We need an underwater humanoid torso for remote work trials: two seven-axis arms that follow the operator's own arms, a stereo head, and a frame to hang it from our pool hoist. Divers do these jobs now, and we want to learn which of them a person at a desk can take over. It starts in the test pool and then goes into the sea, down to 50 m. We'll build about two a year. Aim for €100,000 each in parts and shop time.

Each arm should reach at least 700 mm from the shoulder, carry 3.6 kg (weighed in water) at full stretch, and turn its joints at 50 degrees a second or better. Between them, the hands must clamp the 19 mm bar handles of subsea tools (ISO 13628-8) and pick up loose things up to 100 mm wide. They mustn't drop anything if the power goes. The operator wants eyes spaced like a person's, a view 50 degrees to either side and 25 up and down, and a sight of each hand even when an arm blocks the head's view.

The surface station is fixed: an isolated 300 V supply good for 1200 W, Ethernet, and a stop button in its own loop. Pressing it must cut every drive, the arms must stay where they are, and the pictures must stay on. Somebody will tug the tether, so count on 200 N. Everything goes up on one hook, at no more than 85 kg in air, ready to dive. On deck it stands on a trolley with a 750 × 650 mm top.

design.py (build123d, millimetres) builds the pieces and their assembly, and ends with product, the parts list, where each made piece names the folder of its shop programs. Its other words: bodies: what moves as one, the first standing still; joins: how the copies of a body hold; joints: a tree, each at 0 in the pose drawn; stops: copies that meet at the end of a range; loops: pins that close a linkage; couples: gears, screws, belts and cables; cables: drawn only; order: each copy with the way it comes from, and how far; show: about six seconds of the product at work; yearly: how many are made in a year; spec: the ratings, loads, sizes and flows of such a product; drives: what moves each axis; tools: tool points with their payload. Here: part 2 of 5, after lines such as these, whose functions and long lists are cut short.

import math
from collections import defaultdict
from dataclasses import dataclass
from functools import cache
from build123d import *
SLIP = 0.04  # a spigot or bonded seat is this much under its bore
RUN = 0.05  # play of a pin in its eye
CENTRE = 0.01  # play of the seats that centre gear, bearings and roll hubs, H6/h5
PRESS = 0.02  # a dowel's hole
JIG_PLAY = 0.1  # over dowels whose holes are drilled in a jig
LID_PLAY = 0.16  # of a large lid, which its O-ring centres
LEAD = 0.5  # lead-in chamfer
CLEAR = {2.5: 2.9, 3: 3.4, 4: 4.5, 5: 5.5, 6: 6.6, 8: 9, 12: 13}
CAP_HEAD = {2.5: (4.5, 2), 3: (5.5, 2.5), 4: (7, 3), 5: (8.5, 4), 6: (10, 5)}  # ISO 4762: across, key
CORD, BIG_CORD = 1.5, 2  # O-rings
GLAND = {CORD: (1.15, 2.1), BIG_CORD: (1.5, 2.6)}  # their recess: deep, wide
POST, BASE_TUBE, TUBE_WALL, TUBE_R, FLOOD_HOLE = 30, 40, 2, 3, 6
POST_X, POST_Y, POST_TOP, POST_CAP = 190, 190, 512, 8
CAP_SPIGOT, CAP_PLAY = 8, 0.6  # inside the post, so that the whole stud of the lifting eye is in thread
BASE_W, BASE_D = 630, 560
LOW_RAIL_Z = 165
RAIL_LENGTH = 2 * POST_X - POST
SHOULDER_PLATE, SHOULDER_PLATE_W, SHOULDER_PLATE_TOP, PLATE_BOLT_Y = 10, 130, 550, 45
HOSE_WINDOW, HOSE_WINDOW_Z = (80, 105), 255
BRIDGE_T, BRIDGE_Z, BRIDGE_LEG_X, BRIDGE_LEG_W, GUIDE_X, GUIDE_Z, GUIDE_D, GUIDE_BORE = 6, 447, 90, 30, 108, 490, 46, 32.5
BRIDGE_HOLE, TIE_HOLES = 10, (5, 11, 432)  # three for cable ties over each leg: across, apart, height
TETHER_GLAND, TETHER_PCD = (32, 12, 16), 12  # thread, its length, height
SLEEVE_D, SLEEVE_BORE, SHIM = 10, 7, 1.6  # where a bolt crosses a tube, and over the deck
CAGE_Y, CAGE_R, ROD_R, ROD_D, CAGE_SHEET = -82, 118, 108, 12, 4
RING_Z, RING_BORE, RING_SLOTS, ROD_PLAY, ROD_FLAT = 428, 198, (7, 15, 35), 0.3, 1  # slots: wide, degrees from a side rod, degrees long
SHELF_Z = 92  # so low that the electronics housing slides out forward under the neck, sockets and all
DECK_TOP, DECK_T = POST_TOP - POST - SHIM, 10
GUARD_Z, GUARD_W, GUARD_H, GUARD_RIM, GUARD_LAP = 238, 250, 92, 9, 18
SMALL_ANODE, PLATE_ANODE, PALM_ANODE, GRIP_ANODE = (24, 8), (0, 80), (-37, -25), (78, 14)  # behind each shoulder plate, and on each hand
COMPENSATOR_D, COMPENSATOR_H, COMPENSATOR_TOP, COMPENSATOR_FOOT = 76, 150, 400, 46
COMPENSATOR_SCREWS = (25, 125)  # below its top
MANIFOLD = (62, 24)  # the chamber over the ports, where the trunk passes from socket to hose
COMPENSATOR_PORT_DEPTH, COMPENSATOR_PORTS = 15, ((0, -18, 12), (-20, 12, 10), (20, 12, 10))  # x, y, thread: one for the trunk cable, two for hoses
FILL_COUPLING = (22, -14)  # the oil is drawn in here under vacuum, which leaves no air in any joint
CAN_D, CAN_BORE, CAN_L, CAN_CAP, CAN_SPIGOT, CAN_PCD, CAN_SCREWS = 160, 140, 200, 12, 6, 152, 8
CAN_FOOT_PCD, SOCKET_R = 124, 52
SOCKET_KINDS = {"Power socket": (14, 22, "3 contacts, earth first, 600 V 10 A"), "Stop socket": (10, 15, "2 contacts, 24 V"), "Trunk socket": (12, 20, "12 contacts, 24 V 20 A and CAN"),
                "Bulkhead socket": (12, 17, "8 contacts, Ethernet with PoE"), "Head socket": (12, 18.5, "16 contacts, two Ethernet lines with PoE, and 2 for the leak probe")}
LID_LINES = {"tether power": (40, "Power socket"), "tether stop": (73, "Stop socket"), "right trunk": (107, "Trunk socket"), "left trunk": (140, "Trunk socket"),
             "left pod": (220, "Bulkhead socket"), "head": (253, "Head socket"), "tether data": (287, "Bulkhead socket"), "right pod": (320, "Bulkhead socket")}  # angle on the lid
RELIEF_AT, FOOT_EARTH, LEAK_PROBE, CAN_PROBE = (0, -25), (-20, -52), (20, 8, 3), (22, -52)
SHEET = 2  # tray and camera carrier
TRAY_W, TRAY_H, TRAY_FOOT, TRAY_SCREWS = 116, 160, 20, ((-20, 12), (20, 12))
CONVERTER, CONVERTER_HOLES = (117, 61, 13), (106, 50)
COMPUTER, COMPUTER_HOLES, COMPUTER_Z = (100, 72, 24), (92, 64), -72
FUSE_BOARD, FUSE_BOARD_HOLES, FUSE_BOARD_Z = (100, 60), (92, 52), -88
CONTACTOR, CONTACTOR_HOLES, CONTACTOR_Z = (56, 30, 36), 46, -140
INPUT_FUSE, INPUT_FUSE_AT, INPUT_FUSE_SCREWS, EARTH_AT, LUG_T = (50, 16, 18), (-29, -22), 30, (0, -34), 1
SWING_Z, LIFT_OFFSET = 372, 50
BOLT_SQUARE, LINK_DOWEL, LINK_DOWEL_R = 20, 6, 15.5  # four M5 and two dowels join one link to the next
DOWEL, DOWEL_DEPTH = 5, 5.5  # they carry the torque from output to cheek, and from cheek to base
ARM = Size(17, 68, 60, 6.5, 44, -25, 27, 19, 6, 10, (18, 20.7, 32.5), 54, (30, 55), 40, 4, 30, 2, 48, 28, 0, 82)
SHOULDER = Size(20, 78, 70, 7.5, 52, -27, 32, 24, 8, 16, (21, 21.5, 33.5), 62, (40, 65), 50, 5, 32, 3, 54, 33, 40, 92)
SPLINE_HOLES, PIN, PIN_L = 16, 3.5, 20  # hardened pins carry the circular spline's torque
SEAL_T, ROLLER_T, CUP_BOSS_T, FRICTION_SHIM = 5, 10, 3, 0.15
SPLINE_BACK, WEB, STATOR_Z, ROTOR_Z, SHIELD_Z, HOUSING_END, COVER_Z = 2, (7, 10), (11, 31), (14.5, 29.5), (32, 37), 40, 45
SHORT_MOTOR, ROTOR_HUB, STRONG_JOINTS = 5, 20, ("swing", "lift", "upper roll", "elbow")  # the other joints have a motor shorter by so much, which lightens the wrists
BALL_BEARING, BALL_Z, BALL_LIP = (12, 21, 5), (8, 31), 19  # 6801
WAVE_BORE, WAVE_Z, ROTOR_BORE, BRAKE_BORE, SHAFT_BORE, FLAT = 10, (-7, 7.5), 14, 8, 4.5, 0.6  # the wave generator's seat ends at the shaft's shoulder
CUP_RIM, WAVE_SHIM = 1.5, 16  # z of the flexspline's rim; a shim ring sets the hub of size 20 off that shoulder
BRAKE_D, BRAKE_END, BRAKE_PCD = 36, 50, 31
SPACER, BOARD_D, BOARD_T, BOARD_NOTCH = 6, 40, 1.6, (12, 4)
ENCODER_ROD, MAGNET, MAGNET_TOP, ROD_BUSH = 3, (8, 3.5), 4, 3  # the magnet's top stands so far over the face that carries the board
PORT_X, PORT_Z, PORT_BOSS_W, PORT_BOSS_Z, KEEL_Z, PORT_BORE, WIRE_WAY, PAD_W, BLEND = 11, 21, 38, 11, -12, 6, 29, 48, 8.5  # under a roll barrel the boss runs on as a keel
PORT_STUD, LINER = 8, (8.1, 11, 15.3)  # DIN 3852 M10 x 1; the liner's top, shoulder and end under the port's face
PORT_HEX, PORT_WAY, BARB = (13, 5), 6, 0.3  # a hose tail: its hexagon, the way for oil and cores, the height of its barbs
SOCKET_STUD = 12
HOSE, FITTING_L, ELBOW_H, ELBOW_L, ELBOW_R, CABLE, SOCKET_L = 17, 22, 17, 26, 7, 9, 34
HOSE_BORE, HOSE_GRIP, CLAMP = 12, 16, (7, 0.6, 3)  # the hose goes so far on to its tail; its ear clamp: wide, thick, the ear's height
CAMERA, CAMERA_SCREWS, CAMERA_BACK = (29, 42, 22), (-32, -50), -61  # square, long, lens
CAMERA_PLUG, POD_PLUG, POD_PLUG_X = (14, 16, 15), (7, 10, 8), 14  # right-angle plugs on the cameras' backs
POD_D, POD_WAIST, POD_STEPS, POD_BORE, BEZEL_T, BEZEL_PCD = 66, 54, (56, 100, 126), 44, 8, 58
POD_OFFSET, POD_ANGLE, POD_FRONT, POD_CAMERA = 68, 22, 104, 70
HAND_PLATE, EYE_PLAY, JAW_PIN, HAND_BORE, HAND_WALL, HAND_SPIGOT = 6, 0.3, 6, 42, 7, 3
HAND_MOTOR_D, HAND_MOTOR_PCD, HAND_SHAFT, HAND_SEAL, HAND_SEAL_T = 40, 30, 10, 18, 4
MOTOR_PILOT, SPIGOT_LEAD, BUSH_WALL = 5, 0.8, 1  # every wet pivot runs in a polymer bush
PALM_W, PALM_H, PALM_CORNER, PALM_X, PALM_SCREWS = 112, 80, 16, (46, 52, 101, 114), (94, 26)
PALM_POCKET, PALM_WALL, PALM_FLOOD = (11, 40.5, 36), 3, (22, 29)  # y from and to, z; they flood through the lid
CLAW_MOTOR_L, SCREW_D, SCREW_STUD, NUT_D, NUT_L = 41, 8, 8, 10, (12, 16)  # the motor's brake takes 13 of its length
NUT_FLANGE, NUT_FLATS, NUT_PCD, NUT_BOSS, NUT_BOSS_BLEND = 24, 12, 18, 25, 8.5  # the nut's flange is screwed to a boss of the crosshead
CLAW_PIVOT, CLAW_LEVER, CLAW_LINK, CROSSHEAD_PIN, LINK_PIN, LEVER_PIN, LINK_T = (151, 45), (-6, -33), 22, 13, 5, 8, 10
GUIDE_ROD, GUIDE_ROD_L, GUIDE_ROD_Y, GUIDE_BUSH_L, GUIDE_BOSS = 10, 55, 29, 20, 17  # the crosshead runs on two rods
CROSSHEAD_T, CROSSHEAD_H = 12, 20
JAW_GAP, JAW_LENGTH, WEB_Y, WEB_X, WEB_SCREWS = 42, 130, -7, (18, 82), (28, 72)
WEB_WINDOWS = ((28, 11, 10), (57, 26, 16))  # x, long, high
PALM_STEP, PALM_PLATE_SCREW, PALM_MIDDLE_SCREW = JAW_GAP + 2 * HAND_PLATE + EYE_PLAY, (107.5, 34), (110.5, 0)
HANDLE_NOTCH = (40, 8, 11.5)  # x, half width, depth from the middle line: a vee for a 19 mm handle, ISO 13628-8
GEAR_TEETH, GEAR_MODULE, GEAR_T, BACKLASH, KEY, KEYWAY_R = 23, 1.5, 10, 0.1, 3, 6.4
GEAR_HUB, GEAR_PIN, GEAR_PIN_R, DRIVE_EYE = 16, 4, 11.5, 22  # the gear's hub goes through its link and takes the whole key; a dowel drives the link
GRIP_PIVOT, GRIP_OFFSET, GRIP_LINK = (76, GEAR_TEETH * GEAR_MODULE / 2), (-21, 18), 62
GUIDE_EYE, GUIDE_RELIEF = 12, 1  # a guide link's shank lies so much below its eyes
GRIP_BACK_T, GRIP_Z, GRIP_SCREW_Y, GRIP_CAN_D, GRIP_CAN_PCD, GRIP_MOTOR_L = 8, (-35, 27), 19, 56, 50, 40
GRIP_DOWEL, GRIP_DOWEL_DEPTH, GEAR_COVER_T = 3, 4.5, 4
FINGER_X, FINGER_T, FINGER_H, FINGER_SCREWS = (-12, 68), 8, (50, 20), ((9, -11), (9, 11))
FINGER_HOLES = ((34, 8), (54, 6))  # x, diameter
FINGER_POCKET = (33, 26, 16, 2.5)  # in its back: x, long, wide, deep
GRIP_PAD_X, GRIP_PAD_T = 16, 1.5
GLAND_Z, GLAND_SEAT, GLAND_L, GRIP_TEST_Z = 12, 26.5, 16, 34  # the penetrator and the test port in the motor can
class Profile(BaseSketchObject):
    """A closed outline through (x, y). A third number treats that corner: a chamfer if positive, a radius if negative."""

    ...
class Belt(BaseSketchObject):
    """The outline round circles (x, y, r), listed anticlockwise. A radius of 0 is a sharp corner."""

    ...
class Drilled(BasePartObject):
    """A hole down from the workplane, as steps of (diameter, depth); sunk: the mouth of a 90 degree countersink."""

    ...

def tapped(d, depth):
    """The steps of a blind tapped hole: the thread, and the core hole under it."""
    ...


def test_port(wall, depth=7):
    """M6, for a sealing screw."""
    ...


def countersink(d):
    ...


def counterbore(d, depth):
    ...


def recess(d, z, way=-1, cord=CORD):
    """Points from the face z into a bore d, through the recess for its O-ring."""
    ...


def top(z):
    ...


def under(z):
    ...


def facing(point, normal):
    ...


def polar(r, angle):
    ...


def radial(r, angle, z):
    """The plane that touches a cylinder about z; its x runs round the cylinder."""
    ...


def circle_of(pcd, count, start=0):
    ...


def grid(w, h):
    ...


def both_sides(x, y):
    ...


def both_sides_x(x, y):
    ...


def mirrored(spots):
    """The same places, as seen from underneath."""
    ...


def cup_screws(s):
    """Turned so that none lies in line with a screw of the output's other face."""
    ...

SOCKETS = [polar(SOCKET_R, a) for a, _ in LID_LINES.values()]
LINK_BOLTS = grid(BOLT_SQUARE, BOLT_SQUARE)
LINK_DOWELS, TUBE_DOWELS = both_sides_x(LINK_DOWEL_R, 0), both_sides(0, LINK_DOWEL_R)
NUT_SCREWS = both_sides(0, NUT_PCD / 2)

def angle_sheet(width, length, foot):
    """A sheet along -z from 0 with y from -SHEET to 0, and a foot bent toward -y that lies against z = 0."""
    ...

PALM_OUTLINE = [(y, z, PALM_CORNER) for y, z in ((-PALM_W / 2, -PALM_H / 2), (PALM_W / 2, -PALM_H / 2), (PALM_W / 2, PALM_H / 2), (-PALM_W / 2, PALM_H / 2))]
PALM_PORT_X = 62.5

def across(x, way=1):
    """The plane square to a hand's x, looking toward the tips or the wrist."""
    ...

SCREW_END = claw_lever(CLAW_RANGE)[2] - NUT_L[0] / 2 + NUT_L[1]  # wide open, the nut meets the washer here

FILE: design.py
def hand_spigot():
    """Stands on the workplane; its chamfer leads it through the O-ring."""
    r = (HAND_BORE - SLIP) / 2
    add(turned((0, 0), (r, 0), (r, HAND_SPIGOT, SPIGOT_LEAD), (0, HAND_SPIGOT)))


@cache
def make_palm_lid():
    """Bolts to the wrist's pad and closes the palm."""
    with BuildPart() as p:
        with BuildSketch(across(ARM.pad)):
            Circle(PAD_W / 2)
        extrude(amount=PALM_X[0] - ARM.pad)
        with BuildSketch(across(PALM_X[0])):
            Profile(*PALM_OUTLINE)
        extrude(amount=PALM_X[1] - PALM_X[0])
        with Locations(across(PALM_X[1])):
            hand_spigot()
            with Locations(*grid(2 * PALM_FLOOD[0], 2 * PALM_FLOOD[1])):
                Drilled((FLOOD_HOLE, PALM_X[1] - PALM_X[0]))
            with Locations(PALM_ANODE):
                Drilled((4, PALM_X[1] - PALM_X[0]))  # M4
        with Locations(across(PALM_X[1] + HAND_SPIGOT)), Locations(*LINK_BOLTS):
            Drilled(counterbore(5, 10), (CLEAR[5], PALM_X[1] + HAND_SPIGOT - ARM.pad))
        with Locations(across(PALM_X[1])), Locations(*grid(*PALM_SCREWS)):
            Drilled((5, PALM_X[1] - PALM_X[0]))  # M5
        with Locations(across(ARM.pad, -1)), Locations(*LINK_DOWELS):
            Drilled((LINK_DOWEL + JIG_PLAY, DOWEL_DEPTH))
    return p.part


def bush_seat(pin, depth):
    Drilled((pin + 2 * BUSH_WALL, depth))


def motor_wall():
    """Seal seat, shaft hole and motor screws in the wall under the workplane."""
    Drilled((HAND_SEAL, HAND_SEAL_T), (HAND_SHAFT + 1, HAND_WALL), sunk=HAND_SEAL + 2 * LEAD)
    with Locations(*circle_of(HAND_MOTOR_PCD, 4, 45)):
        Drilled((CLEAR[3], HAND_WALL), sunk=countersink(3))


def motor_room(depth):
    """The room for motor and board, with the recess for its lid's O-ring; its end centres the motor."""
    Drilled((HAND_BORE + 2 * GLAND[CORD][0], GLAND[CORD][1]), (HAND_BORE, depth - MOTOR_PILOT), (HAND_MOTOR_D + 2 * CENTRE, depth), sunk=HAND_BORE + 2 * GLAND[CORD][0] + 0.6)


@cache
def make_palm():
    _, back, step, front = PALM_X
    with BuildPart() as p:
        with BuildSketch(across(back)):
            Profile(*PALM_OUTLINE)
        extrude(amount=step - back)
        with BuildSketch(across(step)):
            Rectangle(2 * PALM_PLATE_SCREW[1] + 12, PALM_STEP)
        extrude(amount=front - step)
        with Locations(across(back, -1)):
            motor_room(front - HAND_WALL - back)
        with BuildSketch(across(back)) as pockets:
            inner, outer, high = PALM_POCKET
            with Locations(*both_sides_x((inner + outer) / 2, 0)):
                Rectangle(outer - inner, 2 * high)
            Circle(HAND_BORE / 2 + 1.5 * PALM_WALL, mode=Mode.SUBTRACT)
            fillet(pockets.vertices().filter_by(lambda v: abs(v.Y) > 1), 5.2)
        extrude(amount=step - back - PALM_WALL, mode=Mode.SUBTRACT)
        with Locations(across(front)):
            motor_wall()
            with Locations(*both_sides_x(GUIDE_ROD_Y, 0)):  # the guide rods can be driven out from the pockets
                Drilled((GUIDE_ROD - PRESS, front - step), (GUIDE_ROD - 0.2, front - step + 0.6), (4, front - step + PALM_WALL), sunk=GUIDE_ROD + 2 * LEAD)
        with Locations(across(step)), Locations(*grid(*PALM_SCREWS)):
            Drilled(counterbore(5, step - back - 10), (CLEAR[5], step - back))
        for side in (top(PALM_STEP / 2), under(-PALM_STEP / 2)):
            with Locations(side), Locations(*[(PALM_PLATE_SCREW[0], y * PALM_PLATE_SCREW[1]) for y in (-1, 1)]):
                Drilled(*tapped(5, 11.5))
            with Locations(side), Locations(PALM_MIDDLE_SCREW):
                Drilled(*tapped(4, 7.2))
        with Locations(under(-PALM_H / 2)), Locations((PALM_PORT_X, 0)):
            Drilled(*tapped(10, PORT_STUD + 1.5), (PORT_BORE, (PALM_H - HAND_BORE) / 2 + 1))
        with Locations(top(PALM_H / 2)), Locations((PALM_PORT_X, 0)):
            test_port((PALM_H - HAND_BORE) / 2 + 1)  # bleed plug
    return p.part


@cache
def make_palm_plate():
    x, y = CLAW_PIVOT
    with BuildPart() as p:
        with BuildSketch():
            Profile((PALM_X[2], -y + 3), (x + 10, -y - 11, -9), (x + 10, -y + 14, -9), (x - 16, 0, -20), (x + 10, y - 14, -9), (x + 10, y + 11, -9), (PALM_X[2], y - 3))
        extrude(amount=HAND_PLATE)
        with Locations(top(HAND_PLATE)):
            with Locations((x, -y), (x, y)):
                bush_seat(JAW_PIN, HAND_PLATE)
            with Locations(*[(PALM_PLATE_SCREW[0], side * PALM_PLATE_SCREW[1]) for side in (-1, 1)]):
                Drilled((CLEAR[5], HAND_PLATE))
            with Locations(PALM_MIDDLE_SCREW):
                Drilled((CLEAR[4], HAND_PLATE))
    return p.part


@cache
def make_jaw_plate():
    """About its pivot, as when shut: the tip then lies on the claw's middle line."""
    mid, (notch, half, deep) = -CLAW_PIVOT[1], HANDLE_NOTCH
    with BuildPart() as p:
        with BuildSketch():
            Profile((-12, 10, -10), (-13, mid + 5, -6), (notch - half, mid + deep - half, -1), (notch, mid + deep, -6.2), (notch + half, mid + deep - half, -1),
                    (56, mid + 3, -5), (84, mid + 17, -30), (JAW_LENGTH - 14, mid + 0.5, -5), (JAW_LENGTH, mid + 0.5),
                    (JAW_LENGTH, mid + 5), (96, -4, -70), (42, 14, -90))
        extrude(amount=HAND_PLATE)
        with Locations(top(HAND_PLATE)):
            Drilled((5, HAND_PLATE))  # M5
            with Locations(CLAW_LEVER):
                Drilled((LEVER_PIN - PRESS, HAND_PLATE))
            with Locations(*[(x, WEB_Y) for x in WEB_SCREWS]):
                Drilled((CLEAR[4], HAND_PLATE))
    return p.part


@cache
def make_jaw_web():
    """Stands between a jaw's two plates."""
    with BuildPart() as p:
        with BuildSketch(Plane.XZ.offset(-WEB_Y)):
            Profile((WEB_X[0], -JAW_GAP / 2), (WEB_X[1], -JAW_GAP / 2), (WEB_X[1], JAW_GAP / 2), (WEB_X[0], JAW_GAP / 2))
            for x, long, high in WEB_WINDOWS:
                with Locations((x, 0)):
                    RectangleRounded(long, high, 4.5, mode=Mode.SUBTRACT)
        extrude(amount=5, both=True)
        for side, y in ((top(JAW_GAP / 2), WEB_Y), (under(-JAW_GAP / 2), -WEB_Y)):
            with Locations(side), Locations(*[(x, y) for x in WEB_SCREWS]):
                Drilled(*tapped(4, 10))
    return p.part


@cache
def make_crosshead():
    """Carries the nut; a window on each side takes a link. It runs in two long bushes on the palm's rods, so that the screw is only pulled:
    one jaw alone, at the drive's 1200 N, puts 80 MPa in the rods and 12 on the bushes."""
    back, guides, seat = -CROSSHEAD_T / 2, both_sides_x(GUIDE_ROD_Y, 0), GUIDE_ROD + 2 * BUSH_WALL
    with BuildPart() as p:
        with BuildSketch(across(back)) as outline:
            SlotCenterToCenter(2 * GUIDE_ROD_Y, CROSSHEAD_H)
            Circle(NUT_BOSS / 2)
            fillet(outline.vertices().filter_by(lambda v: abs(v.X) < NUT_BOSS / 2), NUT_BOSS_BLEND)
            with Locations(*both_sides_x(CROSSHEAD_PIN, 0)):
                RectangleRounded(12.4, LINK_T + EYE_PLAY, 1.6, mode=Mode.SUBTRACT)
        extrude(amount=CROSSHEAD_T)
        with BuildSketch(across(back)):
            with Locations(*guides):
                Circle(GUIDE_BOSS / 2)
        extrude(amount=GUIDE_BUSH_L)
        with Locations(across(-back)):
            Drilled((NUT_D, CROSSHEAD_T), sunk=NUT_D + 0.6)
            with Locations(*NUT_SCREWS):
                Drilled(*tapped(3, 7))
        with Locations(across(back + GUIDE_BUSH_L)), Locations(*guides):
            Drilled((seat, GUIDE_BUSH_L), sunk=seat + 0.6)
        with Locations(top(CROSSHEAD_H / 2)), Locations(*both_sides(0, CROSSHEAD_PIN)):
            Drilled((LINK_PIN - PRESS, CROSSHEAD_H))
    return p.part


def bar(length, r, thickness, holes):
    with BuildPart() as p:
        with BuildSketch():
            Belt((length, 0, r[1]), (0, 0, r[0]))
        extrude(amount=thickness)
        for x, d in zip((0, length), holes):
            with Locations((x, 0, thickness)):
                Drilled((d, thickness))
    return p.part


@cache
def make_claw_link():
    return bar(CLAW_LINK, (4, 6), LINK_T, (LINK_PIN + RUN, LEVER_PIN + RUN))


# ================================================================ right gripper
GRIP_OUTER = (GRIP_PIVOT[0] + GRIP_OFFSET[0], GRIP_PIVOT[1] + GRIP_OFFSET[1])
GRIP_MOTOR = (GRIP_PIVOT[0], -GRIP_PIVOT[1])
GRIP_CAN_SCREWS = circle_of(GRIP_CAN_PCD, 4, 67.5)  # clear of the gland and the guide links
GRIP_DOWELS = circle_of(GRIP_CAN_PCD, 2, 22.5)  # they line the top plate's bush up with the motor
GRIP_ROOM = HAND_PLATE + GEAR_T + 2 * EYE_PLAY  # between top plate and gear cover
GRIP_SCREWS = [(ARM.pad + GRIP_BACK_T / 2, y) for y in (-GRIP_SCREW_Y, GRIP_SCREW_Y)]


@cache
def make_gripper_back():
    with BuildPart() as p:
        with BuildSketch(across(ARM.pad)):
            Profile((-PAD_W / 2, GRIP_Z[0]), (PAD_W / 2, GRIP_Z[0]), (PAD_W / 2, GRIP_Z[1]), (-PAD_W / 2, GRIP_Z[1]))
        extrude(amount=GRIP_BACK_T - 0.2)
        with Locations(across(ARM.pad + GRIP_BACK_T - 0.2)):
            with Locations(*LINK_DOWELS):
                Drilled((LINK_DOWEL + JIG_PLAY, GRIP_BACK_T))
            with Locations(*LINK_BOLTS):
                Drilled(counterbore(5, 5), (CLEAR[5], GRIP_BACK_T))
        for side in (top(GRIP_Z[1]), under(GRIP_Z[0])):
            with Locations(side), Locations(*GRIP_SCREWS):
                Drilled(*tapped(4, 10))
    return p.part


def grip_outline():
    (x, y), (mx, my), r = GRIP_OUTER, GRIP_MOTOR, GRIP_CAN_D / 2 + 1.5
    Belt((ARM.pad + 3, -PAD_W / 2 + 1, 3), (x, -y, 8.5), (mx, my, r), (mx, -my, r), (x, y, 8.5), (ARM.pad + 3, PAD_W / 2 - 1, 3))


@cache
def make_gripper_top():
    with BuildPart() as p:
        with BuildSketch():
            grip_outline()
        extrude(amount=HAND_PLATE)
        with Locations(top(HAND_PLATE)):
            with Locations(*both_sides(*GRIP_PIVOT)):
                bush_seat(HAND_SHAFT, HAND_PLATE)
            with Locations(GRIP_MOTOR), Locations(*GRIP_DOWELS):
                Drilled((GRIP_DOWEL + 2 * CENTRE, HAND_PLATE))
            with Locations(*both_sides(*GRIP_OUTER)):
                Drilled((5, HAND_PLATE))  # M5
            with Locations(*GRIP_SCREWS):
                Drilled((CLEAR[4], HAND_PLATE))
            with Locations(GRIP_MOTOR), Locations(*GRIP_CAN_SCREWS):
                Drilled((CLEAR[3], HAND_PLATE), sunk=countersink(3))
    return p.part


@cache
def make_gripper_bottom():
    """It is the lid of the motor can too."""
    with BuildPart() as p:
        with BuildSketch():
            grip_outline()
        extrude(amount=-HAND_PLATE)
        with Locations(GRIP_MOTOR):
            hand_spigot()
        with Locations(GRIP_ANODE):
            Drilled((4, HAND_PLATE))  # M4
        with Locations(*both_sides(*GRIP_OUTER)):
            Drilled((5, HAND_PLATE))  # M5
        with Locations(*GRIP_SCREWS):
            Drilled((CLEAR[4], HAND_PLATE))
        with Locations(under(-HAND_PLATE)), Locations(*[(GRIP_MOTOR[0] + x, -GRIP_MOTOR[1] - y) for x, y in GRIP_CAN_SCREWS]):
            Drilled((CLEAR[3], HAND_PLATE), sunk=countersink(3))
    return p.part


@cache
def make_gripper_can():
    length = GRIP_Z[1] - GRIP_Z[0]
    with BuildPart() as p:
        with BuildSketch():
            Circle(GRIP_CAN_D / 2)
        extrude(amount=length)
        with Locations((0, GLAND_SEAT, 0)):  # a flat for the penetrator and the test port
            Box(GRIP_CAN_D, 5, length, align=(Align.CENTER, Align.MIN, Align.MIN), mode=Mode.SUBTRACT)
        with Locations(radial(GLAND_SEAT, 90, GLAND_Z)):
            Drilled((10, GLAND_SEAT - HAND_BORE / 2 + 1))  # M10 x 1
        with Locations(radial(GLAND_SEAT, 90, GRIP_TEST_Z)):
            Drilled((6, GLAND_SEAT - HAND_BORE / 2 + 1))  # M6
        with Locations(under(0)):
            motor_room(length - HAND_WALL)
            with Locations(*mirrored(GRIP_CAN_SCREWS)):
                Drilled(*tapped(3, 7))
        with Locations(top(length)):
            motor_wall()
            with Locations(*GRIP_DOWELS):
                Drilled((GRIP_DOWEL - PRESS, GRIP_DOWEL_DEPTH))
            with Locations(*GRIP_CAN_SCREWS):
                Drilled(*tapped(3, 7))
    return p.part


@cache
def make_gear_cover():
    """Gives both gear shafts their upper bearing; its heel stands on the top plate."""
    (x, y), back = GRIP_PIVOT, ARM.pad
    with BuildPart() as p:
        with BuildSketch(top(GRIP_ROOM)):
            Belt((back + 3, -PAD_W / 2 + 3, 3), (x, -y, 20), (x, y, 20), (back + 3, PAD_W / 2 - 3, 3))
        extrude(amount=GEAR_COVER_T)
        with BuildSketch():
            with Locations((back + GRIP_BACK_T / 2 + 0.5, 0)):
                RectangleRounded(GRIP_BACK_T, PAD_W - 1, 3)
        extrude(amount=GRIP_ROOM)
        with Locations(top(GRIP_ROOM + GEAR_COVER_T)):
            with Locations(*both_sides(x, y)):
                bush_seat(HAND_SHAFT, GEAR_COVER_T)
            with Locations(*GRIP_SCREWS):
                Drilled((CLEAR[4], GRIP_ROOM + GEAR_COVER_T))
    return p.part


def keyway(height):
    """For a 3 mm parallel key, DIN 6885; it points to +y."""
    Box(KEY, KEYWAY_R, height, align=(Align.CENTER, Align.MIN, Align.MIN), mode=Mode.SUBTRACT)


@cache
def make_drive_link():
    """Bonded on its gear's hub and dowel."""
    with BuildPart() as p:
        add(bar(GRIP_LINK, (DRIVE_EYE / 2, 6), HAND_PLATE, (GEAR_HUB, JAW_PIN + 2 * BUSH_WALL)))
        with Locations((GEAR_PIN_R, 0, HAND_PLATE)):
            Drilled((GEAR_PIN + RUN, HAND_PLATE))
    return p.part


@cache
def make_guide_link():
    """Its shank passes under the gear's teeth as the gripper shuts."""
    eyes = (0, 0), (GRIP_LINK, 0)
    with BuildPart() as p:
        with BuildSketch():
            Belt(*[(*eye, GUIDE_EYE / 2) for eye in eyes])
        extrude(amount=HAND_PLATE - GUIDE_RELIEF)
        with BuildSketch():
            with Locations(*eyes):
                Circle(GUIDE_EYE / 2)
        extrude(amount=HAND_PLATE)
        with Locations(top(HAND_PLATE)), Locations(*eyes):
            Drilled((JAW_PIN + 2 * BUSH_WALL, HAND_PLATE))
    return p.part


def gear_body(outline):
    """The gear from z = 0 up, its hub underneath, with the bore and the dowel's hole."""
    with BuildPart() as p:
        extrude(outline, amount=GEAR_T, dir=(0, 0, 1))
        add(turned((0, 0), (0, -HAND_PLATE), ((GEAR_HUB - SLIP) / 2, -HAND_PLATE, 0.3), ((GEAR_HUB - SLIP) / 2, 0)))
        with Locations(top(GEAR_T)):
            Drilled((HAND_SHAFT + 0.02, GEAR_T + HAND_PLATE))
            with Locations((GEAR_PIN_R, 0)):
                Drilled((GEAR_PIN - PRESS, GEAR_T))
    return p.part


@cache
def make_gripper_gear():
    """Involute, 20 degrees. A tooth stands over the keyway, and the odd count lets one gear serve both sides.
    The key bears over 13 mm: 108 MPa if one finger alone takes the peak torque."""
    pitch = GEAR_MODULE * GEAR_TEETH / 2
    base, root, tip = pitch * math.cos(math.radians(20)), pitch - 1.25 * GEAR_MODULE, pitch + GEAR_MODULE
    involute = lambda r: math.degrees(math.sqrt((r / base) ** 2 - 1) - math.acos(base / r))
    half = lambda r: math.degrees((math.pi * GEAR_MODULE - 2 * BACKLASH) / (4 * pitch)) + involute(pitch) - involute(max(r, base))
    radii = (base, (base + pitch) / 2, pitch, (pitch + tip) / 2, tip)
    with BuildPart() as p:
        with BuildSketch(mode=Mode.PRIVATE) as teeth:
            with BuildLine():
                for k in range(GEAR_TEETH):
                    a, gap = 90 + 360 * k / GEAR_TEETH, 180 / GEAR_TEETH
                    for side in (-1, 1):
                        Line(polar(root, a + side * half(base)), polar(base, a + side * half(base)))
                        Spline(*[polar(r, a + side * half(r)) for r in radii])
                    ThreePointArc(polar(tip, a - half(tip)), polar(tip, a), polar(tip, a + half(tip)))
                    ThreePointArc(polar(root, a + half(base)), polar(root, a + gap), polar(root, a + 2 * gap - half(base)))
            make_face()
        add(gear_body(teeth.sketch))
        with Locations((0, 0, -HAND_PLATE)):
            keyway(GEAR_T + HAND_PLATE)
    return p.part


KEY_L, KEY_SEAT = HAND_PLATE + GEAR_T, 1.8


def keyseat(z):
    with BuildSketch(Plane.XZ.offset(KEY_SEAT - HAND_SHAFT / 2), mode=Mode.PRIVATE) as slot:
        with Locations((0, z + KEY_L / 2)):
            SlotOverall(KEY_L, KEY, rotation=90)
    return slot.sketch


@cache
def make_idle_shaft():
    r, length = (HAND_SHAFT - 0.01) / 2, HAND_PLATE + GRIP_ROOM + GEAR_COVER_T
    with BuildPart() as p:
        with BuildSketch(Plane.XZ):
            Profile((0, 0), (r, 0, LEAD), (r, length, LEAD), (0, length))
        revolve(axis=Axis.Z)
        extrude(keyseat(HAND_PLATE + EYE_PLAY), amount=-KEY, mode=Mode.SUBTRACT)
    return p.part


CARRIER_H = GRIP_Z[1] - GRIP_Z[0] + 2 * HAND_PLATE
FINGER_SEAT = GRIP_PAD_T + FINGER_T - GRIP_PIVOT[1]  # y of the carrier's face


@cache
def make_finger_carrier():
    """About the drive link's pin. It stays parallel to the hand."""
    (x, y), half = GRIP_OFFSET, CARRIER_H / 2
    with BuildPart() as p:
        with BuildSketch():
            Profile((-6, FINGER_SEAT), (18, FINGER_SEAT), (18, FINGER_SEAT + 10, -2), (x + 3, y + 7, -5), (x - 9, y + 2, -5))
        extrude(amount=half, both=True)
        with Locations(top(half)), Locations((0, 0), (x, y)):
            Drilled(*tapped(5, 8))
        with Locations(under(-half)), Locations((0, 0), (x, -y)):
            Drilled(*tapped(5, 8))
        with Locations(*[facing((x, FINGER_SEAT, z), (0, -1, 0)) for x, z in FINGER_SCREWS]):
            Drilled(*tapped(4, 7.5))
    return p.part


def finger_outline(start):
    (a, b), (root, tip) = FINGER_X, FINGER_H
    with BuildSketch(mode=Mode.PRIVATE) as sketch:
        Profile((a, -root / 2, -3), (14, -root / 2, -30), (b, -tip / 2, -6), (b, tip / 2, -6), (14, root / 2, -30), (a, root / 2, -3))
        with Locations((start, 0)):
            Rectangle(b - a, 2 * root, align=(Align.MAX, Align.CENTER), mode=Mode.SUBTRACT)
        for x, d in FINGER_HOLES:
            with Locations((x, 0)):
                Circle(d / 2, mode=Mode.SUBTRACT)
    return sketch.sketch


@cache
def make_grip_pad():
    with BuildPart() as p:
        extrude(finger_outline(GRIP_PAD_X), amount=GRIP_PAD_T, dir=(0, 0, 1))
    return p.part


@cache
def make_finger():
    """A tapered plate; z runs from its gripping face to its back."""
    with BuildPart() as p:
        extrude(finger_outline(FINGER_X[0] - 1), amount=FINGER_T, dir=(0, 0, 1))
        with BuildSketch(top(FINGER_T)):
            with Locations((FINGER_POCKET[0], 0)):
                SlotOverall(*FINGER_POCKET[1:3])
        extrude(amount=-FINGER_POCKET[3], mode=Mode.SUBTRACT)
        with Locations(under(0)), Locations(*FINGER_SCREWS):
            Drilled((CLEAR[4], FINGER_T), sunk=countersink(4))
    return p.part


# ================================================================ frame, cage and electronics housing
def square_tube(size, length, bolts=(), flood=True):
    """Along x. bolts: (x, axis) of the holes for their sleeves. Two holes underneath let it flood and drain."""
    with BuildPart() as p:
        with BuildSketch(Plane.YZ):
            RectangleRounded(size, size, TUBE_R)
            RectangleRounded(size - 2 * TUBE_WALL, size - 2 * TUBE_WALL, TUBE_R - TUBE_WALL, mode=Mode.SUBTRACT)
        extrude(amount=length / 2, both=True)
        for x, way in bolts:
            with Locations(*[facing(Vector(x, 0, 0) + out * size / 2, out) for out in (Vector(way), -Vector(way))]):
                Drilled((SLEEVE_D + 0.2, TUBE_WALL + 1), sunk=SLEEVE_D + 3)  # the weld fills the chamfer, and is dressed flush
        if flood:
            with Locations(*[facing((x * (length / 2 - 25), 0, -size / 2), (0, 0, -1)) for x in (-1, 1)]):
                Drilled((FLOOD_HOLE, TUBE_WALL + 1))
    return p.part


@cache
def make_base_side():
    return square_tube(BASE_TUBE, BASE_D, flood=False)


@cache
def make_base_rail():
    return square_tube(BASE_TUBE, BASE_W - 2 * BASE_TUBE)


@cache
def make_post():
    return square_tube(POST, POST_TOP - BASE_TUBE)


@cache
def make_side_rail():
    return square_tube(POST, RAIL_LENGTH, [(x, (0, 1, 0)) for x in (-PLATE_BOLT_Y, PLATE_BOLT_Y)])


@cache
def make_front_rail():
    return square_tube(POST, RAIL_LENGTH, [(0, (0, 0, 1))])


@cache
def make_bolt_sleeve():
    """Keeps a bolt from crushing the tube that it crosses."""
    with BuildPart() as p:
        with BuildSketch():
            Circle(SLEEVE_D / 2)
            Circle(SLEEVE_BORE / 2, mode=Mode.SUBTRACT)
        extrude(amount=POST / 2, both=True)
    return p.part


@cache
def make_post_cap():
    with BuildPart() as p:
        with BuildSketch():
            RectangleRounded(POST, POST, TUBE_R)
        extrude(amount=POST_CAP)
        with BuildSketch():
            RectangleRounded(*[POST - 2 * TUBE_WALL - CAP_PLAY] * 2, TUBE_R)
        extrude(amount=-CAP_SPIGOT)
        with Locations(top(POST_CAP)):
            Drilled((8, POST_CAP + CAP_SPIGOT))  # M8 lifting eye
    return p.part


@cache
def make_bridge():
    """Ties the rear posts together, guides the cables and carries the compensators; y is height."""
    end, inner, outer, low = RAIL_LENGTH / 2, BRIDGE_LEG_X - BRIDGE_LEG_W / 2, BRIDGE_LEG_X + BRIDGE_LEG_W / 2, BRIDGE_Z - 22
    half = [(inner, low, -5), (inner, BASE_TUBE), (outer, BASE_TUBE), (outer, low, -5), (end, BRIDGE_Z - 10), (end, BRIDGE_Z + 10), (GUIDE_X, BRIDGE_Z + 26)]
    with BuildPart() as p:
        with BuildSketch():
            Profile(*half, *[(-c[0], *c[1:]) for c in half[::-1]])
            with Locations(*both_sides_x(GUIDE_X, GUIDE_Z)):
                Circle(GUIDE_D / 2)
                Circle(GUIDE_BORE / 2, mode=Mode.SUBTRACT)
            with Locations(*[c for down in COMPENSATOR_SCREWS for c in both_sides_x(BRIDGE_LEG_X, COMPENSATOR_TOP - down)]):
                Circle(CLEAR[6] / 2, mode=Mode.SUBTRACT)
            with Locations(*both_sides_x(GUIDE_X, BRIDGE_Z + 6)):
                Circle(BRIDGE_HOLE / 2, mode=Mode.SUBTRACT)
            with Locations(*both_sides_x(BRIDGE_LEG_X, TIE_HOLES[2])), GridLocations(TIE_HOLES[1], 0, 3, 1):
                Circle(TIE_HOLES[0] / 2, mode=Mode.SUBTRACT)
        extrude(amount=BRIDGE_T)
    return p.part


RODS = circle_of(2 * ROD_R, 4)  # right, rear, left, front
PLATE_BOLTS = [c for z in (LOW_RAIL_Z, POST_TOP - POST / 2) for c in both_sides_x(PLATE_BOLT_Y, z - SWING_Z)]


def nose_seat(s, thickness):
    """Bore and six countersunk screws for a flanged nose that comes from below."""
    with Locations(top(thickness)), Locations(*circle_of(s.flange_pcd, 6)):
        Drilled((CLEAR[6], thickness), sunk=countersink(6))
    with Locations(under(0)):
        Drilled((s.barrel, thickness), sunk=s.barrel + 2 * LEAD)


@cache
def make_shoulder_plate():
    """About the swing axis; y is height, z looks outward."""
    half, low, high = SHOULDER_PLATE_W / 2, LOW_RAIL_Z - POST / 2 - SWING_Z, SHOULDER_PLATE_TOP - SWING_Z
    with BuildPart() as p:
        with BuildSketch():
            Profile((-half, low, -8), (half, low, -8), (half, high, -12), (-half, high, -12))
            with Locations((0, HOSE_WINDOW_Z - SWING_Z)):
                RectangleRounded(*HOSE_WINDOW, 20, mode=Mode.SUBTRACT)
        extrude(amount=SHOULDER_PLATE)
        nose_seat(SHOULDER, SHOULDER_PLATE)
        with Locations(top(SHOULDER_PLATE)), Locations(*PLATE_BOLTS):
            Drilled((CLEAR[6], SHOULDER_PLATE))
        with Locations(under(0)), Locations(*mirrored([PLATE_ANODE])):
            Drilled(*tapped(4, 7.2))
    return p.part


@cache
def make_deck():
    """Carries the neck."""
    with BuildPart() as p:
        with BuildSketch():
            Circle(CAGE_R)
            with PolarLocations(80, 4, 45):
                SlotOverall(76, 36, rotation=90, mode=Mode.SUBTRACT)
        extrude(amount=DECK_T)
        nose_seat(ARM, DECK_T)
        with Locations(top(DECK_T)), Locations(*RODS):
            Drilled((CLEAR[6], DECK_T))
    return p.part

@cache
def make_cage_ring():
    """Welded to three rods. The front rod only stands in its hole, whose flat keeps the belly guard square."""
    wide, start, long = RING_SLOTS
    with BuildPart() as p:
        with BuildSketch():
            Circle(CAGE_R)
            Circle(RING_BORE / 2, mode=Mode.SUBTRACT)
            with Locations(*RODS):
                Circle((ROD_D + ROD_PLAY) / 2, mode=Mode.SUBTRACT)
            with Locations((0, (ROD_D + ROD_PLAY) / 2 - ROD_FLAT - ROD_R)):
                Rectangle(ROD_D, 2 * ROD_FLAT, align=(Align.CENTER, Align.MIN))
            for angle in (start, 180 - start - long, 180 + start, 360 - start - long):
                SlotArc(Edge.make_three_point_arc(*[polar(ROD_R, angle + long * t) for t in (0, 0.5, 1)]), wide, mode=Mode.SUBTRACT)
        extrude(amount=CAGE_SHEET)
    return p.part


@cache
def make_shelf():
    with BuildPart() as p:
        with BuildSketch():
            Circle(CAGE_R)
            Circle(45, mode=Mode.SUBTRACT)
            with Locations(*RODS[:3]):
                Circle((ROD_D + ROD_PLAY) / 2, mode=Mode.SUBTRACT)
            with Locations(*circle_of(CAN_FOOT_PCD, 4, 45)):
                Circle(CLEAR[6] / 2, mode=Mode.SUBTRACT)
        extrude(amount=CAGE_SHEET)
    return p.part


ROD_TOP = DECK_TOP - DECK_T
ROD_FLAT_L = math.ceil(ROD_TOP - RING_Z) + 2
ROD_FEET = {"Side rod": BASE_TUBE, "Rear rod": SHELF_Z - 6, "Front rod": GUARD_Z + GUARD_H / 2 - GUARD_LAP}


def cage_rod(name):
    """Hangs from its tapped top."""
    with BuildPart() as p:
        with BuildSketch():
            Circle(ROD_D / 2)
        extrude(amount=ROD_FEET[name] - ROD_TOP)
        Drilled(*tapped(6, 12))
    return p.part


@cache
def make_side_rod():
    return cage_rod("Side rod")


@cache
def make_rear_rod():
    return cage_rod("Rear rod")


@cache
def make_front_rod():
    """With the belly guard welded to it, it hangs on one bolt, and comes off to let the electronics housing out."""
    with BuildPart() as p:
        add(cage_rod("Front rod"))
        with Locations((0, ROD_D / 2 - ROD_FLAT, 0)):
            Box(ROD_D, ROD_D, ROD_FLAT_L, align=(Align.CENTER, Align.MIN, Align.MAX), mode=Mode.SUBTRACT)
    return p.part


@cache
def make_belly_guard():
    """An oval fender with the anode on its hub."""
    a, b = GUARD_W / 2, GUARD_H / 2
    with BuildPart() as p:
        with BuildSketch():
            Profile((a, -b + 18, -24), (a, b - 18, -24), (0, b + 4, -340), (-a, b - 18, -24), (-a, -b + 18, -24), (0, -b - 4, -340))
            a, b = a - GUARD_RIM, b - GUARD_RIM
            for side in (-1, 1):
                Profile((side * a, -b + 16, -16), (side * a, b - 16, -16), (side * 16, b + 1, -8), (side * 36, 0, -20), (side * 16, -b - 1, -8), mode=Mode.SUBTRACT)
            Circle(CLEAR[12] / 2, mode=Mode.SUBTRACT)
        extrude(amount=CAGE_SHEET)
    return p.part


@cache
def make_can_tube():
    with BuildPart() as p:
        with BuildSketch(Plane.XZ):
            Profile((CAN_D / 2, 0, LEAD), (CAN_D / 2, CAN_L, LEAD), *recess(CAN_BORE, CAN_L, cord=BIG_CORD), *recess(CAN_BORE, 0, 1, BIG_CORD)[::-1])
        revolve(axis=Axis.Z)
        with Locations(top(CAN_L), under(0)), Locations(*circle_of(CAN_PCD, CAN_SCREWS, 22.5)):
            Drilled(*tapped(4, 10))
    return p.part


def can_cap():
    """z looks out of the housing, from the tube's end."""
    spigot = (CAN_BORE - LID_PLAY) / 2
    with BuildPart() as p:
        with BuildSketch(Plane.XZ):
            Profile((0, -CAN_SPIGOT), (spigot, -CAN_SPIGOT, 1), (spigot, 0), (CAN_D / 2, 0, LEAD), (CAN_D / 2, CAN_CAP, 1), (0, CAN_CAP))
        revolve(axis=Axis.Z)
        with Locations(top(CAN_CAP)), Locations(*circle_of(CAN_PCD, CAN_SCREWS, 22.5)):
            Drilled((CLEAR[4], CAN_CAP))
    return p.part


@cache
def make_can_lid():
    with BuildPart() as p:
        add(can_cap())
        for spot, (_, kind) in zip(SOCKETS, LID_LINES.values()):
            with Locations((*spot, CAN_CAP)):
                Drilled((SOCKET_KINDS[kind][0], CAN_CAP + CAN_SPIGOT))  # tapped for its socket
        with Locations((*RELIEF_AT, CAN_CAP)):
            Drilled((8, CAN_CAP + CAN_SPIGOT))  # M8 relief valve
        with Locations(under(-CAN_SPIGOT)), Locations(*[(x, -SHEET - y) for x, y in TRAY_SCREWS], EARTH_AT):
            Drilled(*tapped(4, 8.5))
    return p.part


@cache
def make_can_foot():
    """The converter sits on it, and gives its heat to the water."""
    with BuildPart() as p:
        add(can_cap())
        with BuildSketch(top(CAN_CAP)):
            Circle(CAN_FOOT_PCD / 2 + 8)
        extrude(amount=5)
        with Locations(top(CAN_CAP + 5)), Locations(*circle_of(CAN_FOOT_PCD, 4, 45)):
            Drilled(*tapped(6, 10))
        with Locations(under(-CAN_SPIGOT)), Locations(*grid(*CONVERTER_HOLES)):
            Drilled(*tapped(3, 8))
        with Locations(under(-CAN_SPIGOT)), Locations(FOOT_EARTH):
            Drilled(*tapped(4, 8.5))
    return p.part


TRAY_HOLES = ([(x, COMPUTER_Z + z) for x, z in grid(*COMPUTER_HOLES)], [(x, FUSE_BOARD_Z + z) for x, z in grid(*FUSE_BOARD_HOLES)], both_sides_x(CONTACTOR_HOLES / 2, CONTACTOR_Z),
              [(INPUT_FUSE_AT[0] + x, INPUT_FUSE_AT[1]) for x, _ in both_sides_x(INPUT_FUSE_SCREWS / 2, 0)])


@cache
def make_tray():
    with BuildPart() as p:
        add(angle_sheet(TRAY_W, TRAY_H, TRAY_FOOT))
        with Locations(*[(x, -SHEET - y) for x, y in TRAY_SCREWS]):
            Drilled((CLEAR[4], SHEET))
        with Locations(*[facing((x, 0, z), (0, 1, 0)) for holes in TRAY_HOLES for x, z in holes]):
            Drilled((CLEAR[3], SHEET))
    return p.part


@cache
def make_fuse_board():
    with BuildPart() as p:
        with BuildSketch():
            Rectangle(*FUSE_BOARD)
            with Locations(*grid(*FUSE_BOARD_HOLES)):
                Circle(1.6, mode=Mode.SUBTRACT)
        extrude(amount=BOARD_T)
    return p.part


# ================================================================ bought parts, to their catalogue sizes
EDGE = 0.3


def turned(*points):
    with BuildPart() as p:
        with BuildSketch(Plane.XZ):
            Profile(*points)
        revolve(axis=Axis.Z)
    return p.part


@cache
def ring(bore, outside, z0, z1, edge=0):
    return turned((bore / 2, z0, edge), (outside / 2, z0, edge), (outside / 2, z1, edge), (bore / 2, z1, edge))


@cache
def flats(across_flats):
    with BuildSketch() as sketch:
        RegularPolygon(across_flats / 2, 6, major_radius=False)
    return sketch.sketch


@cache
def screw(kind, d, length, shoulder=0):
    """ISO 4762 cap, ISO 7380 button, ISO 10642 countersunk or ISO 4026 set screw; a cap screw may have a shoulder."""
    r, (head, key) = d / 2, CAP_HEAD[d]
    tip = [(0, -length - shoulder), (r, -length - shoulder, 0.12 * d)]
    if kind == "cap" and shoulder:
        high, key, rim = 4.5, 3, [(r, -shoulder), (JAW_PIN / 2, -shoulder), (JAW_PIN / 2, 0), (5, 0), (5, 4.5, 0.5)]
    elif kind == "cap":
        high, rim = d, [(r, 0), (head / 2, 0), (head / 2, d, 0.09 * d)]
    elif kind == "button":
        high, key, rim = 0.55 * d, 0.62 * d, [(r, 0), (0.95 * d, 0), (0.95 * d, 0.1 * d), (0.75 * d, 0.38 * d), (0.42 * d, 0.55 * d)]
    elif kind == "sunk":
        high, key, rim = 0, 0.62 * d, [(r, r - countersink(d) / 2), (countersink(d) / 2, 0)]
    else:
        high, key, rim = 0, d / 2, [(r, 0)]
    with BuildPart() as p:
        add(turned(*tip, *rim, (0, high)))
        extrude(top(high) * flats(key), amount=-(0.55 if kind == "cap" else 0.38) * d, mode=Mode.SUBTRACT)
    return p.part


@cache
def hex_part(across_flats, height, bore=0, shank=(0, 0)):
    """A nut, a standoff or a hexagon bolt."""
    with BuildPart() as p:
        extrude(flats(across_flats), amount=height)
        if bore:
            add(ring(0, bore, 0, height), mode=Mode.SUBTRACT)
        if shank[0]:
            add(ring(0, shank[0], -shank[1], 0))
    return p.part


@cache
def dowel(d, length):
    return turned((0, 0), (d / 2, 0, d / 10), (d / 2, length, d / 10), (0, length))


@cache
def o_ring(bore, cord):
    return Torus((bore + cord) / 2, cord / 2)


@cache
def lip_seal(shaft, bore, wide):
    """Its open side is up. The lip is drawn 0.3 into its track."""
    a, b = shaft / 2, bore / 2 + 0.03
    return turned((a + 0.8, 0), (b, 0), (b, wide, 0.3), (b - 1, wide), (b - 1, 1.2), (a + 1.8, 1.2), (a + 1.8, wide), (a + 0.5, wide), (a - 0.3, wide - 1), (a - 0.3, wide - 1.4))


def roller_ring(s, outer):
    middle = sum(s.bearing) / 2
    return ring(middle + 0.1, s.bearing[1], 0, ROLLER_T, EDGE) if outer else ring(s.bearing[0], middle - 0.1, 0, ROLLER_T, EDGE)


def ball_ring(outer):
    bore, outside, width = BALL_BEARING
    return ring(15.1, outside, 0, width, EDGE) if outer else ring(bore, 14.9, 0, width, EDGE)


def bush(pin, outside, length):
    """A polymer sleeve bearing, as it sits in its seat."""
    return ring(pin + 0.08, outside + 0.04, 0, length, 0.2)


@cache
def circular_spline(s):
    with BuildPart() as p:
        add(ring(s.cup + 0.2, s.spline, s.spline_z, SPLINE_BACK, EDGE))
        with Locations(top(SPLINE_BACK)), Locations(*circle_of(s.tie_pcd, SPLINE_HOLES)):
            Drilled((PIN + RUN, s.spline_t))
    return p.part


@cache
def flexspline(s):
    r, z = s.cup / 2, s.cup_face
    with BuildPart() as p:
        add(turned((s.cup_pilot / 2, z, EDGE), (s.cup_boss / 2, z), (s.cup_boss / 2, z + 2), (r, z + 2, 0.5), (r, CUP_RIM), (r - 0.6, CUP_RIM), (r - 0.6, z + CUP_BOSS_T), (s.cup_pilot / 2, z + CUP_BOSS_T)))
        with Locations(top(z + CUP_BOSS_T)), Locations(*cup_screws(s)):
            Drilled((CLEAR[5], CUP_BOSS_T))
    return p.part


@cache
def friction_shim(s):
    with BuildPart() as p:
        add(ring(s.cup_pilot + 0.4, s.cup_boss, s.cup_seat, s.cup_face))
        with Locations(top(s.cup_face)), Locations(*cup_screws(s)):
            Drilled((CLEAR[5], FRICTION_SHIM))
    return p.part


def with_flat(hub, bore, z0, z1):
    """The hub with the D-bore that the motor shaft's flat drives."""
    with BuildPart() as p:
        add(hub)
        with Locations((0, bore / 2 - FLAT + 0.02, z0)):
            Box(bore * 0.6, FLAT + 0.2, z1 - z0, align=(Align.CENTER, Align.MIN, Align.MIN))
    return p.part


@cache
def wave_generator(s):
    r, hub, a, b = s.cup / 2 - 0.7, s.wave_hub[0] / 2, s.wave_end - s.wave_hub[1], s.wave_end
    cam = turned((WAVE_BORE / 2, a), (hub, a, EDGE), (hub, s.spline_z), (r, s.spline_z, EDGE), (r, CUP_RIM), (hub, CUP_RIM), (hub, b, EDGE), (WAVE_BORE / 2, b, EDGE))
    return with_flat(cam, WAVE_BORE, a, b)


def stator(s, less=0):
    return ring(s.rotor + 1, s.stator - SLIP, STATOR_Z[0], STATOR_Z[1] - less, EDGE)


def rotor(s, less=0):
    """The short motor has shorter magnets on the same hub."""
    if not less:
        return ring(ROTOR_BORE, s.rotor, *ROTOR_Z, EDGE)
    (front, back), bore, hub, magnets = ROTOR_Z, ROTOR_BORE / 2, ROTOR_HUB / 2, s.rotor / 2
    with BuildPart() as p:
        with BuildSketch(Plane.XZ):
            Profile((bore, front, EDGE), (magnets, front, EDGE), (magnets, back - less, EDGE), (hub, back - less), (hub, back, EDGE), (bore, back, EDGE))
        revolve(axis=Axis.Z)
    return p.part


@cache
def brake_body():
    z = SHIELD_Z[1]
    with BuildPart() as p:
        add(turned((7, z), (BRAKE_D / 2, z), (BRAKE_D / 2, BRAKE_END), (7, BRAKE_END), (7, z + 5), (13, z + 5), (13, z + 2), (7, z + 2)))
        with Locations(top(BRAKE_END)), Locations(*circle_of(BRAKE_PCD, 2)):
            Drilled((CLEAR[2.5], BRAKE_END - z))
    return p.part


@cache
def brake_disc():
    z = SHIELD_Z[1]
    hub = turned((BRAKE_BORE / 2, z + 0.5), (6.5, z + 0.5), (6.5, z + 2.1), (12.8, z + 2.1), (12.8, z + 4.9), (6.5, z + 4.9), (6.5, z + 8), (BRAKE_BORE / 2, z + 8))
    return with_flat(hub, BRAKE_BORE, z + 0.5, z + 8)


def port_stud(high):
    """The M10 x 1 stud and hexagon of a hose tail, with its neck up to this height."""
    with BuildPart() as p:
        extrude(flats(PORT_HEX[0]), amount=PORT_HEX[1])
        add(turned((0, -PORT_STUD), (5, -PORT_STUD, 0.5), (5, 1), (HOSE_BORE / 2, 1), (HOSE_BORE / 2, high), (0, high)))
        add(ring(0, PORT_WAY, -PORT_STUD, high), mode=Mode.SUBTRACT)
    return p.part


def barbs(start, end):
    """The part of a tail that goes into the hose. The clamp lies behind its two barbs."""
    r, way = HOSE_BORE / 2, PORT_WAY / 2
    return turned((way, start), (r, start), (r, end - 6), (r + BARB, end - 6), (r, end - 3), (r + BARB, end - 3), (r - 2 * BARB, end), (way, end, 0.5))


@cache
def hose_fitting():
    with BuildPart() as p:
        add(port_stud(FITTING_L - HOSE_GRIP))
        add(barbs(FITTING_L - HOSE_GRIP, FITTING_L))
    return p.part


@cache
def elbow_fitting():
    """Its hose leaves along +x; the way through it is one swept bend, which swivels in the stud."""
    foot = ELBOW_H - ELBOW_R
    with BuildPart() as p:
        add(port_stud(foot))
        for d, mode in ((HOSE_BORE, Mode.ADD), (PORT_WAY, Mode.SUBTRACT)):
            with BuildSketch(top(foot)):
                Circle(d / 2)
            revolve(axis=Axis((ELBOW_R, 0, foot), (0, 1, 0)), revolution_arc=90, mode=mode)
        with Locations(Plane((0, 0, ELBOW_H), z_dir=(1, 0, 0))):
            add(barbs(ELBOW_R, ELBOW_L))
    return p.part


@cache
def hose_clamp():
    """About the hose, from the tail's end; its ear looks along +y."""
    wide, thick, ear = CLAMP
    with BuildPart() as p:
        with BuildSketch(top(1.5 - HOSE_GRIP)):
            Circle(HOSE / 2 + thick)
            with Locations((0, HOSE / 2 + ear)):
                RectangleRounded(6, 2 * ear, 1, align=(Align.CENTER, Align.MAX))
                with Locations((0, -thick)):
                    Rectangle(6 - 2 * thick, ear - 2 * thick, align=(Align.CENTER, Align.MAX), mode=Mode.SUBTRACT)
            Circle(HOSE / 2 - BARB, mode=Mode.SUBTRACT)
        extrude(amount=wide)
    return p.part


@cache
def port_liner():
    """Its flange lies trapped under the fitting."""
    bore, seat, (a, b, c) = PORT_BORE / 2 - 0.4, PORT_BORE / 2 - 0.05, LINER
    return turned((bore, -a), (bore, -c), (seat, -c), (seat, -b), (4.4, -b), (4.4, -a))


@cache
def penetrator():
    """Its cores are bared and potted, so that no oil creeps along them."""
    with BuildPart() as p:
        extrude(flats(13), amount=4)
        add(turned((0, -5), (5, -5, 0.5), (5, 5), (6, 5), (6, GLAND_L, -3), (0, GLAND_L)))
        add(ring(0, 5, -5, GLAND_L), mode=Mode.SUBTRACT)
    return p.part


@cache
def bulkhead_socket(kind, stud=SOCKET_STUD):
    """With its keyed plug and locking sleeve."""
    d, sleeve, _ = SOCKET_KINDS[kind]
    with BuildPart() as p:
        extrude(flats(d + 5), amount=6)
        add(turned((0, -stud), (d / 2, -stud, 0.8), (d / 2, 7), (sleeve / 2, 7, 1), (sleeve / 2, 26, 1.5), (5.5, 26), (CABLE / 2, SOCKET_L), (0, SOCKET_L)))
    return p.part


@cache
def leak_probe():
    with BuildPart() as p:
        Box(*LEAK_PROBE, align=(Align.CENTER, Align.CENTER, Align.MIN))
    return p.part


@cache
def lifting_eye():
    """DIN 580 M8."""
    with BuildPart() as p:
        add(turned((0, -13), (4, -13, 0.8), (4, 0), (10, 0), (10, 6, 2), (0, 6)))
        with Locations(Pos(0, 0, 18) * Rot(90, 0, 0)):
            Torus(14, 4)
    return p.part


@cache
def grommet():
    """Its groove takes the bridge, whose face is at z = 0."""
    r = GUIDE_BORE / 2
    return turned((r - 3, -2, -1.5), (r + 1.5, -2, 0.8), (r + 1.5, 0), (r, 0), (r, BRIDGE_T), (r + 3, BRIDGE_T), (r + 3, BRIDGE_T + 2, 0.8), (r - 3, BRIDGE_T + 2, -1.5))


@cache
def tether_gland():
    d, stud, high = TETHER_GLAND
    with BuildPart() as p:
        extrude(flats(d + 4), amount=5)
        add(turned((0, -stud), (d / 2, -stud, 1), (d / 2, high, -4), (0, high)))
        with Locations(top(high)), Locations(*circle_of(TETHER_PCD, 3, 90)):
            Drilled((CABLE, stud + high))
    return p.part


@cache
def input_fuse():
    with BuildPart() as p:
        Box(*INPUT_FUSE, align=(Align.CENTER, Align.CENTER, Align.MIN))
        with Locations(under(0)), Locations(*both_sides_x(INPUT_FUSE_SCREWS / 2, 0)):
            Drilled((3, 6))
    return p.part


@cache
def compensator():
    """Hangs from z = 0. Its foot looks along +y, its manifold is underneath."""
    r = COMPENSATOR_D / 2
    with BuildPart() as p:
        add(turned((0, -COMPENSATOR_H), (r, -COMPENSATOR_H, 2), (r, -COMPENSATOR_H + 24), (r - 3, -COMPENSATOR_H + 26), (r - 3, -20), (r, -18), (r, 0, -8), (0, 0)))
        with Locations(*[(0, COMPENSATOR_FOOT, -down) for down in COMPENSATOR_SCREWS]):
            Box(24, 20, 20, align=(Align.CENTER, Align.MAX, Align.CENTER))
        with Locations(*[facing((0, COMPENSATOR_FOOT, -down), (0, 1, 0)) for down in COMPENSATOR_SCREWS]):
            Drilled((6, 12))
        with Locations((*FILL_COUPLING, -COMPENSATOR_H)):
            add(turned((0, 0), (0, -14), (4, -14, 1), (4, -5), (6, -5, 0.5), (6, 0)))
        floor = COMPENSATOR_PORT_DEPTH - COMPENSATOR_H
        add(ring(0, MANIFOLD[0], floor, floor + MANIFOLD[1]), mode=Mode.SUBTRACT)
        for x, y, d in COMPENSATOR_PORTS:
            with Locations(under(-COMPENSATOR_H)), Locations((x, -y)):
                Drilled((d, COMPENSATOR_PORT_DEPTH))
    return p.part


@cache
def block(size, holes, flange):
    """A boxed unit on z = 0, with fixing holes through its flange."""
    with BuildPart() as p:
        Box(size[0], size[1], flange, align=(Align.CENTER, Align.CENTER, Align.MIN))
        if flange < size[2]:
            Box(2 * abs(holes[0][0]) - 9, size[1], size[2], align=(Align.CENTER, Align.CENTER, Align.MIN))
        with Locations(top(flange)), Locations(*holes):
            Drilled((CLEAR[3], flange))
    return p.part


@cache
def head_camera():
    """On the eye's axis, in the head's coordinates, with the right-angle RJ45 plug of its lead."""
    side, length, lens = CAMERA
    front = CAMERA_BACK + length + 4 + lens
    with BuildPart() as p:
        add(turned((0, front - lens - 4), (13, front - lens - 4), (13, front - lens + 8), (19, front - lens + 10), (19, front), (16, front), (8, front - 4), (0, front - 3)))
        with Locations((0, 0, front - lens - 4)):
            Box(side, side, length, align=(Align.CENTER, Align.CENTER, Align.MAX))
        with Locations((0, 0, CAMERA_BACK)):
            Box(*CAMERA_PLUG, align=(Align.CENTER, Align.CENTER, Align.MAX))
        with Locations(*[facing((0, side / 2, z), (0, 1, 0)) for z in CAMERA_SCREWS]):
            Drilled((3, 5))
    return p.part


@cache
def pod_camera():
    """With the plug of its lead."""
    r = POD_BORE / 2 - 0.1
    with BuildPart() as p:
        add(turned((0, -POD_CAMERA), (r, -POD_CAMERA, 0.5), (r, 0), (17, 0), (8, -5), (0, -4)))
        with Locations((POD_PLUG_X, 0, -POD_CAMERA)):
            Box(*POD_PLUG, align=(Align.CENTER, Align.CENTER, Align.MAX))
    return p.part


@cache
def hand_motor(length):
    """Its face is at z = 0, the shaft's bearing inside it."""
    with BuildPart() as p:
        add(ring(0, HAND_MOTOR_D, -length, 0))
        Drilled((HAND_SHAFT + 0.05, 12), (ENCODER_ROD + 0.5, length))
        with Locations(*circle_of(HAND_MOTOR_PCD, 4, 45)):
            Drilled((3, 8))
        with Locations(under(-length)), Locations(*circle_of(BRAKE_PCD, 2)):
            Drilled((2.5, 6))
    return p.part


def motor_tail(length):
    """The outline of an output shaft inside its motor; a stub comes out behind for the encoder's magnet."""
    return (0, -length - MAGNET_TOP), (ENCODER_ROD / 2, -length - MAGNET_TOP, 0.3), (ENCODER_ROD / 2, -11.9), (HAND_SHAFT / 2, -11.9)


@cache
def lead_screw():
    """It ends in an M5 stud for the washer that stops the nut."""
    end = SCREW_END - PALM_X[3] + HAND_WALL
    return turned(*motor_tail(CLAW_MOTOR_L), (HAND_SHAFT / 2, HAND_WALL + 0.5, 0.5), (SCREW_D / 2, HAND_WALL + 0.5), (SCREW_D / 2, end, 0.4), (2.5, end),
                  (2.5, end + SCREW_STUD, 0.5), (0, end + SCREW_STUD))


@cache
def lead_nut():
    """Its flange draws the crosshead back as the claw shuts; two screws take its torque, and its thrust as the claw opens. The flats clear the links."""
    shank, end = NUT_L
    with BuildPart() as p:
        with BuildSketch():
            Circle((NUT_D - SLIP) / 2)
        extrude(amount=shank)
        with BuildSketch(top(shank)):
            Circle(NUT_FLANGE / 2)
            Rectangle(NUT_FLATS, 2 * NUT_FLANGE, mode=Mode.INTERSECT)
        extrude(amount=end - shank)
        with Locations(top(end)):
            Drilled((SCREW_D + 0.1, end))
            with Locations(*NUT_SCREWS):
                Drilled((CLEAR[3], end - shank))
    return p.part


@cache
def gripper_shaft():
    end = HAND_WALL + HAND_PLATE + GRIP_ROOM + GEAR_COVER_T
    with BuildPart() as p:
        add(turned(*motor_tail(GRIP_MOTOR_L), (HAND_SHAFT / 2, end, LEAD), (0, end)))
        extrude(keyseat(HAND_WALL + HAND_PLATE + EYE_PLAY), amount=-KEY, mode=Mode.SUBTRACT)
    return p.part


@cache
def parallel_key():
    with BuildPart() as p:
        extrude(keyseat(0), amount=-KEY)
    return p.part


# ================================================================ where each copy goes, what moves, and in which order it is put in
places, bodies = defaultdict(list), defaultdict(list, frame=[])
joins, joints, stops, couples, drives, loops, cables, order = [], [], [], [], [], [], [], []
ALONG = Plane((0, 0, 0), x_dir=(0, 0, -1), z_dir=(1, 0, 0)).location  # from a pitch joint onto its link: z along the link
FLIP = Rot(180, 0, 0)


def point(frame, *p):
    return [round(v, 3) for v in (frame * Pos(*p)).position]


def heading(frame, *d):
    return [round(v, 6) + 0.0 for v in ((frame * Pos(*d)).position - frame.position).normalized()]


def at(frame, z, spots=((0, 0),), flip=False):
    return [frame * Pos(x, y, z) * (FLIP if flip else Location()) for x, y in spots]


def latest(piece):
    return f"{piece}-{len(places[piece])}"


def copy(piece, body, place):
    places[piece].append(place)
    bodies[body].append(latest(piece))
    return latest(piece)
